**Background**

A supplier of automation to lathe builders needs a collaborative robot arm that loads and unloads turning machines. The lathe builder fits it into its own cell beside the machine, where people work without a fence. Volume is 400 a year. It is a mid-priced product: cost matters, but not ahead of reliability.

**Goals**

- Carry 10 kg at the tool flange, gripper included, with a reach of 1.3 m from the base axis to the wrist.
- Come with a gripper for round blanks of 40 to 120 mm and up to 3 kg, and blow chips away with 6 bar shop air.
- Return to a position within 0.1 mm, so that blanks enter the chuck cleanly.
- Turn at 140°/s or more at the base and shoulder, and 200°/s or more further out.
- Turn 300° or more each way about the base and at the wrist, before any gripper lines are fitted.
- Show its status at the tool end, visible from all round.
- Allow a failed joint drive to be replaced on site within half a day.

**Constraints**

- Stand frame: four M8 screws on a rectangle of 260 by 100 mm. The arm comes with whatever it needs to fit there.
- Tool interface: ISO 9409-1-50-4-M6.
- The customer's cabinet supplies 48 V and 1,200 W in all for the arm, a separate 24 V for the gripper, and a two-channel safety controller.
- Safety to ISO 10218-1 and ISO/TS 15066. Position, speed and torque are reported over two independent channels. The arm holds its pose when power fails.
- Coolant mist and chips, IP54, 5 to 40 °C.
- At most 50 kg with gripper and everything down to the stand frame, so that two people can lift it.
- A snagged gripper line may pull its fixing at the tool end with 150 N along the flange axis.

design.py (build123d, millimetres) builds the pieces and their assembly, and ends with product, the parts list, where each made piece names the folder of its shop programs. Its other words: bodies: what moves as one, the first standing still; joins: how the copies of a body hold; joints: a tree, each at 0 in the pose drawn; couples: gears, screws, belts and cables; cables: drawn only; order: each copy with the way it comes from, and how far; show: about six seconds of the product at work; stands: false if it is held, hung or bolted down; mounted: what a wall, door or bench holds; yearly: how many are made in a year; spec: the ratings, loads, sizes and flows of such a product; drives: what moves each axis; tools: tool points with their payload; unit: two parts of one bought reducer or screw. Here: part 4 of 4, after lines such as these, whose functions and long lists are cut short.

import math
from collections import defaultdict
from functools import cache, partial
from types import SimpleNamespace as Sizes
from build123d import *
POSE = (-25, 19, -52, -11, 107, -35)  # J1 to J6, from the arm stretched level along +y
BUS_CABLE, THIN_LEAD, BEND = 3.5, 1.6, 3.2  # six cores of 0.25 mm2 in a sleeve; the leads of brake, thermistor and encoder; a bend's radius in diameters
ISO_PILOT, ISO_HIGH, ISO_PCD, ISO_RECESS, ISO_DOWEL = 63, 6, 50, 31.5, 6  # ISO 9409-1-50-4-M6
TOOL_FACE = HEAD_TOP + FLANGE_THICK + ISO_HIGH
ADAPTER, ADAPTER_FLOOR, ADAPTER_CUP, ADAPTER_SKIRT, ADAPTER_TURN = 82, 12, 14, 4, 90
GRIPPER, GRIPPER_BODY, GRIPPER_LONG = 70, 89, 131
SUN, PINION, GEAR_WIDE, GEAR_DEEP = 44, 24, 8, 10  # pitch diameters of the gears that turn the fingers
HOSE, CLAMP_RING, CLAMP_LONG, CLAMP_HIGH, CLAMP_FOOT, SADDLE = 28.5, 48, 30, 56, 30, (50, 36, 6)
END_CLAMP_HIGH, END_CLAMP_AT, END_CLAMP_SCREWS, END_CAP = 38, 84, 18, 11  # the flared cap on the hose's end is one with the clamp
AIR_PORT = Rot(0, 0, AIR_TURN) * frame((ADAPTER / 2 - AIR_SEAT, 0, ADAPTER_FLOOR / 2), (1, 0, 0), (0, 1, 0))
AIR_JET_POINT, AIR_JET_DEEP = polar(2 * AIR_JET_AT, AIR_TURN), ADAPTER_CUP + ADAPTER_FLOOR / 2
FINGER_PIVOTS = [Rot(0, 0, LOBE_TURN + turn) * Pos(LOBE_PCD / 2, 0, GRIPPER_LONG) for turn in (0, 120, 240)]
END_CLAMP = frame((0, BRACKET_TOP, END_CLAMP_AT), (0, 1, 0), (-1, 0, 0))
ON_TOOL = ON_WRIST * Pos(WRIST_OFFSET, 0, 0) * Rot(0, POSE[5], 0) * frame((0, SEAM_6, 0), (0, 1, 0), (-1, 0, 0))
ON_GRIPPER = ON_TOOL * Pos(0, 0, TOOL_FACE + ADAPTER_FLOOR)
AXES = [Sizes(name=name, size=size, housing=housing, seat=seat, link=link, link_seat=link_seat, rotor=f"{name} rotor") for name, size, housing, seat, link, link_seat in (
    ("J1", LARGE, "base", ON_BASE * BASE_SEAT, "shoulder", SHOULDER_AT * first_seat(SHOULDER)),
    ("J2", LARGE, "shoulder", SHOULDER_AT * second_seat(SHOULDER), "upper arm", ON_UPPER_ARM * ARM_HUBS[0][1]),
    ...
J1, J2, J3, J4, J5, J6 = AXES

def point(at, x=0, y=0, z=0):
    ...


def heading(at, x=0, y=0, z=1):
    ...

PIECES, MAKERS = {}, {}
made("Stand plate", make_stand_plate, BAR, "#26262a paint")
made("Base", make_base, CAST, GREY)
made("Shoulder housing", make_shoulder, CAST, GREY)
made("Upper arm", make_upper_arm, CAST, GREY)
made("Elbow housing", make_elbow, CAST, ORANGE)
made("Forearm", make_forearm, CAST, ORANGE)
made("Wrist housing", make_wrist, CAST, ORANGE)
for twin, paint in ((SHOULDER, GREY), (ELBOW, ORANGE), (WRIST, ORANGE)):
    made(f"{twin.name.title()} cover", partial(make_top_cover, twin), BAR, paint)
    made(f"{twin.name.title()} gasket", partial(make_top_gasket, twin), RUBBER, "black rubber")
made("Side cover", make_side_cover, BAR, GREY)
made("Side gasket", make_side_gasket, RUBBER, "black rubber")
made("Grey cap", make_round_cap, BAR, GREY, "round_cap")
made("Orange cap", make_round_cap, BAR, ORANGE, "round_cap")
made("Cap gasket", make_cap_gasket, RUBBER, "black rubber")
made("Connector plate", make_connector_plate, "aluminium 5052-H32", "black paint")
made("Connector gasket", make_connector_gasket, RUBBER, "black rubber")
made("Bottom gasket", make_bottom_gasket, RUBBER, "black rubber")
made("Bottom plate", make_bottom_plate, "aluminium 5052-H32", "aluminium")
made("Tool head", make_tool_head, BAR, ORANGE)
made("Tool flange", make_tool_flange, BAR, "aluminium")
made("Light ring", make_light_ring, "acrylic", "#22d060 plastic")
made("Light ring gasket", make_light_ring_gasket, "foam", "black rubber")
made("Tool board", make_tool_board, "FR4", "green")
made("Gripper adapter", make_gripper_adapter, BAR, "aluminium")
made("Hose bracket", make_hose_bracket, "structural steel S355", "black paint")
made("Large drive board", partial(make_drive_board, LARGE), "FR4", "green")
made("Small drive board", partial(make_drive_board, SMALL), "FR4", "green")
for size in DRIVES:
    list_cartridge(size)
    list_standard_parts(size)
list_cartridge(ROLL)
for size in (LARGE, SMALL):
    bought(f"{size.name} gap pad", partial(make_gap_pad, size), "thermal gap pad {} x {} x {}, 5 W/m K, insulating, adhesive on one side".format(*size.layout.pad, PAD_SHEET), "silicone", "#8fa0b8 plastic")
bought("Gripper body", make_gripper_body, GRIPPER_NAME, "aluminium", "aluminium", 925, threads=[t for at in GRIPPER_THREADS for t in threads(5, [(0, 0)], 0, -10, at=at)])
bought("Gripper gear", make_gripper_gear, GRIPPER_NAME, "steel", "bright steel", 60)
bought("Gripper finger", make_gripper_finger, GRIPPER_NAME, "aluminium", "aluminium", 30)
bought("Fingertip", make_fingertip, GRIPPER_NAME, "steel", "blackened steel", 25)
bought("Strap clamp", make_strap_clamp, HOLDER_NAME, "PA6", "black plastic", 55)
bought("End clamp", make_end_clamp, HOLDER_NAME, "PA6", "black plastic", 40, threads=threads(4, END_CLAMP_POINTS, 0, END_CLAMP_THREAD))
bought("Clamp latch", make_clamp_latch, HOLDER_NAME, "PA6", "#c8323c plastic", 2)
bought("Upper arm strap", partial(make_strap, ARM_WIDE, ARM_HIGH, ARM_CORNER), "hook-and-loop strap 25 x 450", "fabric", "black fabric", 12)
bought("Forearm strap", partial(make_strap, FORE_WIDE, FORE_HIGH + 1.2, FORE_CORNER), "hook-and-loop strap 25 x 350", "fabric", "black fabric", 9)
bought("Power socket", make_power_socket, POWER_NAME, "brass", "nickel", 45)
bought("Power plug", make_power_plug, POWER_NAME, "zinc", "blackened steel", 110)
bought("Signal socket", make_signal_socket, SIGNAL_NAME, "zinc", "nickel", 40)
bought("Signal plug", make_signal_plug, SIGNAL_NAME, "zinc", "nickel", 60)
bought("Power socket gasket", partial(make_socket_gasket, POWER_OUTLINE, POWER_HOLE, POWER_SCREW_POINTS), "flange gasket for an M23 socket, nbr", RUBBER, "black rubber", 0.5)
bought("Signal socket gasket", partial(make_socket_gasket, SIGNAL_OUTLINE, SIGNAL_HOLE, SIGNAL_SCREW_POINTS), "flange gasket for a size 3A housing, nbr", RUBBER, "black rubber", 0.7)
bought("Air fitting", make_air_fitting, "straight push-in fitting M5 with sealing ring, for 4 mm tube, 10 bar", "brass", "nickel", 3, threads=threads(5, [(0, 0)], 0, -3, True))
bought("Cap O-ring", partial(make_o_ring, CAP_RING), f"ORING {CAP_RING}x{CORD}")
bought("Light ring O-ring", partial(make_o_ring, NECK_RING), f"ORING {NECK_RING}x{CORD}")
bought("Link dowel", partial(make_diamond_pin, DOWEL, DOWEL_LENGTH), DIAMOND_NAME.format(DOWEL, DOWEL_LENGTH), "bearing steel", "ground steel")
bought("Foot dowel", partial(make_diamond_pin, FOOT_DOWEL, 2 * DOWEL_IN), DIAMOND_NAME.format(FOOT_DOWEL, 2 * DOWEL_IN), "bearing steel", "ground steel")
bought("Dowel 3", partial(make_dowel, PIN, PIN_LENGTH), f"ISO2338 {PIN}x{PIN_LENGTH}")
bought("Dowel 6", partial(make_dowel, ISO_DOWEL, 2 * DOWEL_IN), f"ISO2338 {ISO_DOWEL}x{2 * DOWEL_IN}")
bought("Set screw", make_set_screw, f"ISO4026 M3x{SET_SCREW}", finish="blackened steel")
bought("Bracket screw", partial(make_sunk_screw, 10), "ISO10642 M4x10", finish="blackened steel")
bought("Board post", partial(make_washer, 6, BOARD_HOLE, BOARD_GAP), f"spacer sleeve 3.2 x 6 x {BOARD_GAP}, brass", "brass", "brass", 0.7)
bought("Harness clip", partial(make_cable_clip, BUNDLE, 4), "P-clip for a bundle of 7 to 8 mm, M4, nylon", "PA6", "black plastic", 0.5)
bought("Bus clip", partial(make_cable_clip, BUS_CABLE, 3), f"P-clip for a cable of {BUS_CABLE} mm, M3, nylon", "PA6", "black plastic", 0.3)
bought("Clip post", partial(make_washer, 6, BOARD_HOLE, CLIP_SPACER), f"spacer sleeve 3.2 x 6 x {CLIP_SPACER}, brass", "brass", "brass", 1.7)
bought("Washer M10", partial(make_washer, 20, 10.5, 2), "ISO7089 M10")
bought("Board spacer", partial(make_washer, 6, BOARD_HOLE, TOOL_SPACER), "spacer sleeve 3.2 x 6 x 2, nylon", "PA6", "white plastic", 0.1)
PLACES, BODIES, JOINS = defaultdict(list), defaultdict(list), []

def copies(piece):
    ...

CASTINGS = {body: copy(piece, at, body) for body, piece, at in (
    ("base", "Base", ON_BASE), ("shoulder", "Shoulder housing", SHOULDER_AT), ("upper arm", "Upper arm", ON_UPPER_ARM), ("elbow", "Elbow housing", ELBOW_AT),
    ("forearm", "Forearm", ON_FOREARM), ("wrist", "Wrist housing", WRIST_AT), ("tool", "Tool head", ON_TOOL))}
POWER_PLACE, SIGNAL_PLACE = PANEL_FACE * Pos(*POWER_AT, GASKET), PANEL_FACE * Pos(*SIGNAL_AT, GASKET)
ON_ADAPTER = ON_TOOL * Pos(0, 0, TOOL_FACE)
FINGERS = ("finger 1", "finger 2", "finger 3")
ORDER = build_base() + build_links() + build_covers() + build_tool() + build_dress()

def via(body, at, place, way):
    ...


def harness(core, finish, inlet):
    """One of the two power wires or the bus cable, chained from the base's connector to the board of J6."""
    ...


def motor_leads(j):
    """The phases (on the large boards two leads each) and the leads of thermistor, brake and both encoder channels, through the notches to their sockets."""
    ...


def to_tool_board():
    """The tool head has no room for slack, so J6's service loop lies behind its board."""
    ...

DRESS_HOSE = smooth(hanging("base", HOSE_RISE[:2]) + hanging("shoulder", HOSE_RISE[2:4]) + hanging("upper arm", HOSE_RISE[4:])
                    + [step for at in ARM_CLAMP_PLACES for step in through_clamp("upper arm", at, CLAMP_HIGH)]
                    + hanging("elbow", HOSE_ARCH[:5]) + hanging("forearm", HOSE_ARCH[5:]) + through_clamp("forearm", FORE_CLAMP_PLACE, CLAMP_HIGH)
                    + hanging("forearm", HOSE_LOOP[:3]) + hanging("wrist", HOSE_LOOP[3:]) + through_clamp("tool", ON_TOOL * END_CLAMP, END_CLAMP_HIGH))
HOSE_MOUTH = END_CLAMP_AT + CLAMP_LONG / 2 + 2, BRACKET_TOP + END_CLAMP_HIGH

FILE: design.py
# Rails. The cabinet has a 48 V supply, a braking resistor and a two-channel safety controller. The arm carries no mains; the earth core ends on the M23 socket's shell.
#   Motors, 48 V, 25 A (50 A for a second), through a fuse and two contactors: M23 socket -> two power wires of 3.3 mm2, chained through the boards of J1 to J3 -> 10 A fuse on J3's board
#     -> 0.82 mm2 (18 AWG, FEP, 200 C) to J4, J5 and J6. On each drive board: three-phase bridge -> motor leads (large board 26 A, 34 A peak, on 2 x 2.1 mm2 a phase; small board 5.6 A, 10 A peak).
#   3A socket -> bus cable, chained in the same way and on to the tool board: CAN, a return, and three lines of 48 V, each with a 2 A fuse in the cabinet.
#     The return passes each drive board on copper of its own and meets the motors' ground only through 2.2 ohms and a 0.5 A fuse, so it can't carry their current; the transceivers there bear 60 V.
#     At both bus sockets of a drive board, each CAN line first meets a two-way TVS that stands off 54 V.
#     Logic, 0.4 A, stays on in a stop: -> 12 V for the gate drivers and the light ring's lamps -> 5 V for the first encoder lead (0.04 A), 3.3 V for controller, transceiver and the winding's thermistor,
#     and a second 3.3 V for the monitor, its transceiver and the second encoder lead (0.02 A).
#     Enable holds the gate drivers on. Brake, 0.9 A: -> brake lead (0.15 A each) -> switch on the board. No motor can feed either line.
#   Each axis reports twice: its controller reads one channel of both rings, and a monitor with a different chip reads the other channel and the phase currents. Each sends its own counted and signed frames.
#     The cabinet compares places, speeds and torques (from the currents, and from the gear's twist between the rings), and stops on a difference or a missing frame.
#   A stop ramps the arm down; then, or at once on a fault, each channel cuts motors, enable and brake, so the springs close all brakes whatever the boards do.
#   To free a person, a hold-to-run key on the cabinet feeds the brake line alone, and the axis chosen on the pendant is released in pulses, with the drives off.
#   Gripper: 24 V, 1.5 A and its own bus from the cabinet, through the dress hose. Beside them, 6 bar from a valve in the cabinet -> 4 mm line -> fitting -> the adapter's blow hole.
# The fine-strand wires come with their contacts crimped on, pass the shafts bare, and are then latched into their plugs; they can be unlatched again.
# On the bench, J1, J2, J4 and J6 get the leads that pass their shafts, and J4 and J6 their chain leads too; all lie within the cartridge's diameter.
# The chain leads of J1 are plugged in place, through the connector box and the foot, those of J2 under the shoulder's cover, and all of J3's and J5's under the slanted covers.
# The harness is rated for 360 degrees of twist a metre, and is gripped only once at each axis. Its free lengths are 1110 at J1, 990 for J2 and J3 together, 2100 for J4 and J5 together and 1090 at J6.
# They take the axes' whole ranges, both at once where two share a length. The forearm's part is a heat-set spiral, which is drawn in stretched, from one hub's cap to the other's.
# Red is plus and black the return at every plug; the phases U, V and W are red, white and blue.
CABLES = [*harness(0, "red plastic", via("base", POWER_PLACE, (-3, 0, -16), (0, 0, -1))),
          *harness(1, "black plastic", via("base", POWER_PLACE, (3, 0, -16), (0, 0, -1))),
          *harness(2, "green plastic", via("base", SIGNAL_PLACE, (0, 0, -12), (0, 0, -1))),
          *[lead for j in AXES for lead in motor_leads(j)],
          {"d": BUS_CABLE, "finish": "green plastic", "through": to_tool_board()},
          {"d": HOSE, "finish": "black plastic", "through": DRESS_HOSE},  # smooth, without its corrugation
          {"d": 5, "finish": "black rubber", "through": [via("tool", ON_TOOL, (4, HOSE_MOUTH[1], HOSE_MOUTH[0]), (0, -0.2, 1)), via("tool", ON_TOOL, (4, 90, 163), (0, -1, 0.1)), via("tool", ON_TOOL, (4, GRIPPER / 2, 163), (0, -1, 0))]},
          {"d": 4, "finish": "#4a78c0 plastic", "through": [via("tool", ON_TOOL, (-5, HOSE_MOUTH[1], HOSE_MOUTH[0]), (0, -0.5, 1)), via("tool", ON_TOOL, (-28, 112, 124), (-0.7, -1, -0.3)),
                                                          *[via("tool", ON_ADAPTER * AIR_PORT, (0, 0, z), (0, 0, -1)) for z in (15, 3)]]},
          {"d": 14, "finish": "grey rubber", "through": [via("base", POWER_PLACE, (0, 0, 72), (0, 0, 1)), ["base", [-22, -310, 7], [0, -1, 0]]]},
          {"d": 6, "finish": "black rubber", "through": [via("base", SIGNAL_PLACE, (0, 0, 67), (0, 0, 1)), ["base", [12, -290, 3], [0, -1, 0]]]}]

if __name__ == "__main__":
    assembly = Compound(children=[
        *copies("Stand plate"),  # Stand plate
        *copies("Base"),  # Base
        *copies("Shoulder housing"),  # Shoulder housing
        *copies("Upper arm"),  # Upper arm
        *copies("Elbow housing"),  # Elbow housing
        *copies("Forearm"),  # Forearm
        *copies("Wrist housing"),  # Wrist housing
        *copies("Shoulder cover"),  # Shoulder cover
        *copies("Shoulder gasket"),  # Shoulder gasket
        *copies("Elbow cover"),  # Elbow cover
        *copies("Elbow gasket"),  # Elbow gasket
        *copies("Wrist cover"),  # Wrist cover
        *copies("Wrist gasket"),  # Wrist gasket
        *copies("Side cover"),  # Side cover
        *copies("Side gasket"),  # Side gasket
        *copies("Grey cap"),  # Grey cap
        *copies("Orange cap"),  # Orange cap
        *copies("Cap gasket"),  # Cap gasket
        *copies("Connector plate"),  # Connector plate
        *copies("Connector gasket"),  # Connector gasket
        *copies("Bottom gasket"),  # Bottom gasket
        *copies("Bottom plate"),  # Bottom plate
        *copies("Tool head"),  # Tool head
        *copies("Tool flange"),  # Tool flange
        *copies("Light ring"),  # Light ring
        *copies("Light ring gasket"),  # Light ring gasket
        *copies("Tool board"),  # Tool board
        *copies("Gripper adapter"),  # Gripper adapter
        *copies("Hose bracket"),  # Hose bracket
        *copies("Large drive board"),  # Large drive board
        *copies("Small drive board"),  # Small drive board
        *copies("Large gear case"),  # Large gear case
        *copies("Large front plate"),  # Large front plate
        *copies("Large motor case"),  # Large motor case
        *copies("Large rear plate"),  # Large rear plate
        *copies("Large rotor shaft"),  # Large rotor shaft
        *copies("Large output shaft"),  # Large output shaft
        *copies("Large board carrier"),  # Large board carrier
        *copies("Large circular spline"),  # Large circular spline
        *copies("Large flexspline"),  # Large flexspline
        *copies("Large wave generator"),  # Large wave generator
        *copies("Large output bearing outer ring"),  # Large output bearing outer ring

        *copies("Large output bearing inner ring"),  # Large output bearing inner ring
        *copies("Large stator"),  # Large stator
        *copies("Large winding"),  # Large winding
        *copies("Large magnet rotor"),  # Large magnet rotor
        *copies("Large wave spring"),  # Large wave spring
        *copies("Large bore liner"),  # Large bore liner
        *copies("Large cable bush"),  # Large cable bush
        *copies("Large cable guide"),  # Large cable guide
        *copies("Large brake body"),  # Large brake body
        *copies("Large brake disc"),  # Large brake disc
        *copies("Large motor encoder ring"),  # Large motor encoder ring
        *copies("Large output encoder ring"),  # Large output encoder ring
        *copies("Large encoder reader"),  # Large encoder reader
        *copies("Large rotor bearing outer ring"),  # Large rotor bearing outer ring
        *copies("Large rotor bearing inner ring"),  # Large rotor bearing inner ring
        *copies("Large tail bearing outer ring"),  # Large tail bearing outer ring
        *copies("Large tail bearing inner ring"),  # Large tail bearing inner ring
        *copies("Large lip seal"),  # Large lip seal
        *copies("Large inner lip seal"),  # Large inner lip seal
        *copies("Large seam seal"),  # Large seam seal
        *copies("Large bearing O-ring"),  # Large bearing O-ring
        *copies("Large case O-ring"),  # Large case O-ring
        *copies("Large seat O-ring"),  # Large seat O-ring
        *copies("Large shaft snap ring"),  # Large shaft snap ring
        *copies("Large bore snap ring"),  # Large bore snap ring
        *copies("Large cup pin"),  # Large cup pin
        *copies("Medium gear case"),  # Medium gear case
        *copies("Medium front plate"),  # Medium front plate
        *copies("Medium motor case"),  # Medium motor case
        *copies("Medium rear plate"),  # Medium rear plate
        *copies("Medium rotor shaft"),  # Medium rotor shaft
        *copies("Medium output shaft"),  # Medium output shaft
        *copies("Medium board carrier"),  # Medium board carrier
        *copies("Medium circular spline"),  # Medium circular spline
        *copies("Medium flexspline"),  # Medium flexspline
        *copies("Medium wave generator"),  # Medium wave generator
        *copies("Medium output bearing outer ring"),  # Medium output bearing outer ring
        *copies("Medium output bearing inner ring"),  # Medium output bearing inner ring
        *copies("Medium stator"),  # Medium stator
        *copies("Medium winding"),  # Medium winding
        *copies("Medium magnet rotor"),  # Medium magnet rotor
        *copies("Medium wave spring"),  # Medium wave spring
        *copies("Medium bore liner"),  # Medium bore liner
        *copies("Medium cable bush"),  # Medium cable bush
        *copies("Medium cable guide"),  # Medium cable guide
        *copies("Medium brake body"),  # Medium brake body
        *copies("Medium brake disc"),  # Medium brake disc
        *copies("Medium motor encoder ring"),  # Medium motor encoder ring
        *copies("Medium output encoder ring"),  # Medium output encoder ring
        *copies("Medium encoder reader"),  # Medium encoder reader
        *copies("Medium rotor bearing outer ring"),  # Medium rotor bearing outer ring
        *copies("Medium rotor bearing inner ring"),  # Medium rotor bearing inner ring
        *copies("Medium tail bearing outer ring"),  # Medium tail bearing outer ring
        *copies("Medium tail bearing inner ring"),  # Medium tail bearing inner ring
        *copies("Medium lip seal"),  # Medium lip seal
        *copies("Medium inner lip seal"),  # Medium inner lip seal
        *copies("Medium seam seal"),  # Medium seam seal
        *copies("Medium bearing O-ring"),  # Medium bearing O-ring
        *copies("Medium case O-ring"),  # Medium case O-ring
        *copies("Medium seat O-ring"),  # Medium seat O-ring
        *copies("Medium shaft snap ring"),  # Medium shaft snap ring
        *copies("Medium bore snap ring"),  # Medium bore snap ring
        *copies("Medium cup pin"),  # Medium cup pin
        *copies("Small gear case"),  # Small gear case
        *copies("Small front plate"),  # Small front plate
        *copies("Small motor case"),  # Small motor case
        *copies("Small rear plate"),  # Small rear plate
        *copies("Small rotor shaft"),  # Small rotor shaft
        *copies("Small output shaft"),  # Small output shaft
        *copies("Small board carrier"),  # Small board carrier
        *copies("Small circular spline"),  # Small circular spline
        *copies("Small flexspline"),  # Small flexspline
        *copies("Small wave generator"),  # Small wave generator
        *copies("Small output bearing outer ring"),  # Small output bearing outer ring
        *copies("Small output bearing inner ring"),  # Small output bearing inner ring
        *copies("Small stator"),  # Small stator
        *copies("Small winding"),  # Small winding
        *copies("Small magnet rotor"),  # Small magnet rotor
        *copies("Small wave spring"),  # Small wave spring
        *copies("Small bore liner"),  # Small bore liner
        *copies("Small cable bush"),  # Small cable bush
        *copies("Small cable guide"),  # Small cable guide
        *copies("Small brake body"),  # Small brake body
        *copies("Small brake disc"),  # Small brake disc
        *copies("Small motor encoder ring"),  # Small motor encoder ring
        *copies("Small output encoder ring"),  # Small output encoder ring
        *copies("Small encoder reader"),  # Small encoder reader
        *copies("Small rotor bearing outer ring"),  # Small rotor bearing outer ring
        *copies("Small rotor bearing inner ring"),  # Small rotor bearing inner ring
        *copies("Small tail bearing outer ring"),  # Small tail bearing outer ring
        *copies("Small tail bearing inner ring"),  # Small tail bearing inner ring
        *copies("Small lip seal"),  # Small lip seal
        *copies("Small inner lip seal"),  # Small inner lip seal
        *copies("Small seam seal"),  # Small seam seal
        *copies("Small bearing O-ring"),  # Small bearing O-ring
        *copies("Small case O-ring"),  # Small case O-ring
        *copies("Small seat O-ring"),  # Small seat O-ring
        *copies("Small shaft snap ring"),  # Small shaft snap ring
        *copies("Small bore snap ring"),  # Small bore snap ring
        *copies("Small cup pin"),  # Small cup pin
        *copies("J4 gear case"),  # J4 gear case
        *copies("J4 output bearing outer ring"),  # J4 output bearing outer ring
        *copies("J4 output bearing inner ring"),  # J4 output bearing inner ring
        *copies("Large gap pad"),  # Large gap pad
        *copies("Small gap pad"),  # Small gap pad
        *copies("Gripper body"),  # Gripper body
        *copies("Gripper gear"),  # Gripper gear
        *copies("Gripper finger"),  # Gripper finger
        *copies("Fingertip"),  # Fingertip
        *copies("Strap clamp"),  # Strap clamp
        *copies("End clamp"),  # End clamp
        *copies("Clamp latch"),  # Clamp latch
        *copies("Upper arm strap"),  # Upper arm strap
        *copies("Forearm strap"),  # Forearm strap
        *copies("Power socket"),  # Power socket
        *copies("Power plug"),  # Power plug
        *copies("Signal socket"),  # Signal socket
        *copies("Signal plug"),  # Signal plug
        *copies("Power socket gasket"),  # Power socket gasket
        *copies("Signal socket gasket"),  # Signal socket gasket
        *copies("Air fitting"),  # Air fitting
        *copies("Cap O-ring"),  # Cap O-ring
        *copies("Light ring O-ring"),  # Light ring O-ring
        *copies("Link dowel"),  # Link dowel
        *copies("Foot dowel"),  # Foot dowel
        *copies("Dowel 3"),  # Dowel 3
        *copies("Dowel 6"),  # Dowel 6
        *copies("Set screw"),  # Set screw
        *copies("Bracket screw"),  # Bracket screw
        *copies("Board post"),  # Board post
        *copies("Harness clip"),  # Harness clip
        *copies("Bus clip"),  # Bus clip
        *copies("Clip post"),  # Clip post
        *copies("Washer M10"),  # Washer M10
        *copies("Board spacer"),  # Board spacer
        *copies("Screw M8x16"),  # Screw M8x16
        *copies("Screw M3x20"),  # Screw M3x20
        *copies("Screw M3x10"),  # Screw M3x10
        *copies("Screw M3x55"),  # Screw M3x55
        *copies("Screw M3x30"),  # Screw M3x30
        *copies("Screw M3x5"),  # Screw M3x5
        *copies("Screw M3x12"),  # Screw M3x12
        *copies("Screw M5x35"),  # Screw M5x35
        *copies("Screw M3x45"),  # Screw M3x45
        *copies("Screw M5x30"),  # Screw M5x30
        *copies("Screw M3x8"),  # Screw M3x8
        *copies("Screw M10x30"),  # Screw M10x30
        *copies("Link screw M6x25"),  # Link screw M6x25
        *copies("Screw M4x14"),  # Screw M4x14
        *copies("Screw M6x12"),  # Screw M6x12
        *copies("Screw M3x16"),  # Screw M3x16
        *copies("Screw M4x30"),  # Screw M4x30
        *copies("Screw M4x25"),  # Screw M4x25
        *copies("Screw M5x10"),  # Screw M5x10
        *copies("Screw M3x25"),  # Screw M3x25
        *copies("Screw M3x35"),  # Screw M3x35
        *copies("Link screw M6x20"),  # Link screw M6x20
        *copies("Link screw M5x16"),  # Link screw M5x16
        *copies("Screw M4x16"),  # Screw M4x16
        *copies("Screw M6x14"),  # Screw M6x14
        *copies("Screw M5x14"),  # Screw M5x14
    ])


def hinge(name, on, moves, at, way, **more):
    return {"name": name, "type": "hinge", "on": on, "moves": moves, "at": point(at), "axis": heading(at, *way), **more}


def about_pose(k, low, high):
    return [low - POSE[k], high - POSE[k]]


# J2 goes from 70 degrees behind upright to 180 in front of it, J3 from 70 over straight to 180 under it.
# These are the bare arm's ranges. The controller keeps the links off each other and off the stand, and narrows J1 and J4 to J6 to what the dress hose and its clamps allow
MAIN_JOINTS = [hinge("J1", "base", "shoulder", J1.seat, (0, 0, 1), range=about_pose(0, -360, 360)),
               hinge("J2", "shoulder", "upper arm", J2.seat, (0, 0, -1), range=about_pose(1, -90, 160)),
               hinge("J3", "upper arm", "elbow", J3.seat, (0, 0, -1), range=about_pose(2, -180, 70)),
               hinge("J4", "elbow", "forearm", J4.seat, (0, 0, 1), range=about_pose(3, -360, 360)),
               hinge("J5", "forearm", "wrist", J5.seat, (0, 0, 1), range=about_pose(4, -360, 360)),
               hinge("J6", "wrist", "tool", J6.seat, (0, 0, 1), range=about_pose(5, -360, 360))]
# A rotor turns against its output; at J2 the joint's own axis runs the other way as well, at J5 the housing is the side that moves, and at J3 both cancel out.
ROTOR_JOINTS = [hinge(j.rotor, j.housing, j.rotor, j.seat, (0, 0, -1 if j in (J2, J5) else 1)) for j in AXES]
GRIPPER_JOINTS = [hinge("gripper", "tool", "gripper", ON_GRIPPER, (0, 0, 1), range=[-23, 58]),
                  *[hinge(body, "tool", body, ON_GRIPPER * pivot, (0, 0, 1)) for body, pivot in zip(FINGERS, FINGER_PIVOTS)]]

product = {
    "name": "Machine tending cobot arm",
    "yearly": 400,
    "pieces": PIECES,
    "bodies": dict(BODIES),
    "joins": JOINS,
    "joints": MAIN_JOINTS + ROTOR_JOINTS + GRIPPER_JOINTS,
    "couples": [{"follows": j.rotor, "drive": j.name, "ratio": -j.size.ratio, "between": [j.cam, j.cup], "unit": True} for j in AXES]
    + [{"follows": finger, "drive": "gripper", "ratio": -SUN / PINION, "between": [f"Gripper finger-{k + 1}", "Gripper gear-1"], "unit": True} for k, finger in enumerate(FINGERS)],
    "drives": [{"joint": j.name, "by": [j.stator, j.magnets], "rated": j.size.rated, "peak": j.size.peak, "speed": j.size.speed, "brake": True} for j in AXES]
    + [{"joint": "gripper", "by": ["Gripper body-1", "Gripper gear-1"], "rated": 12, "peak": 18, "speed": 65, "brake": True}],
    "tools": [{"on": "Tool flange-1", "at": point(ON_TOOL, z=TOOL_FACE), "payload_kg": 10}],
    "cables": CABLES,
    "order": ORDER,
    "show": [{"light": True, "move": {"gripper": 45}, "seconds": 1.1},
             {"move": {"J1": -4, "J2": 32, "J3": -52, "J4": 8, "J5": -10}, "seconds": 1.1},
             {"move": {"J1": 100, "J2": 25, "J3": -58, "J4": 101, "J5": -112, "J6": 90}, "seconds": 1.3},
             {"move": {"J2": 14, "J3": -50, "gripper": 0}, "seconds": 1.1},
             {"move": {"J1": -4, "J2": 32, "J3": -52, "J4": 8, "J5": -10, "J6": 0}, "seconds": 1.3},
             {"move": {"J1": 0, "J2": 0, "J3": 0, "J4": 0, "J5": 0}, "seconds": 1.1}],
    "stands": False,
    "mounted": ["Stand plate-1"],
    "spec": {"grams": 39000, "volts": 48, "watts": 1200, "ip": 54, "mates": [["Tool flange-1", f"PCD {ISO_PCD}"]],
             "loads": [{"on": "End clamp-1", "newtons": 150, "way": heading(ON_TOOL), "at": point(ON_TOOL * END_CLAMP, z=END_CLAMP_HIGH)}],
             "flows": [{"of": "air", "bar": 6, "in": point(ON_ADAPTER * AIR_PORT, z=12), "out": point(ON_ADAPTER, *AIR_JET_POINT, ADAPTER_FLOOR + ADAPTER_CUP - 2), "bore": 1.5}]},
}
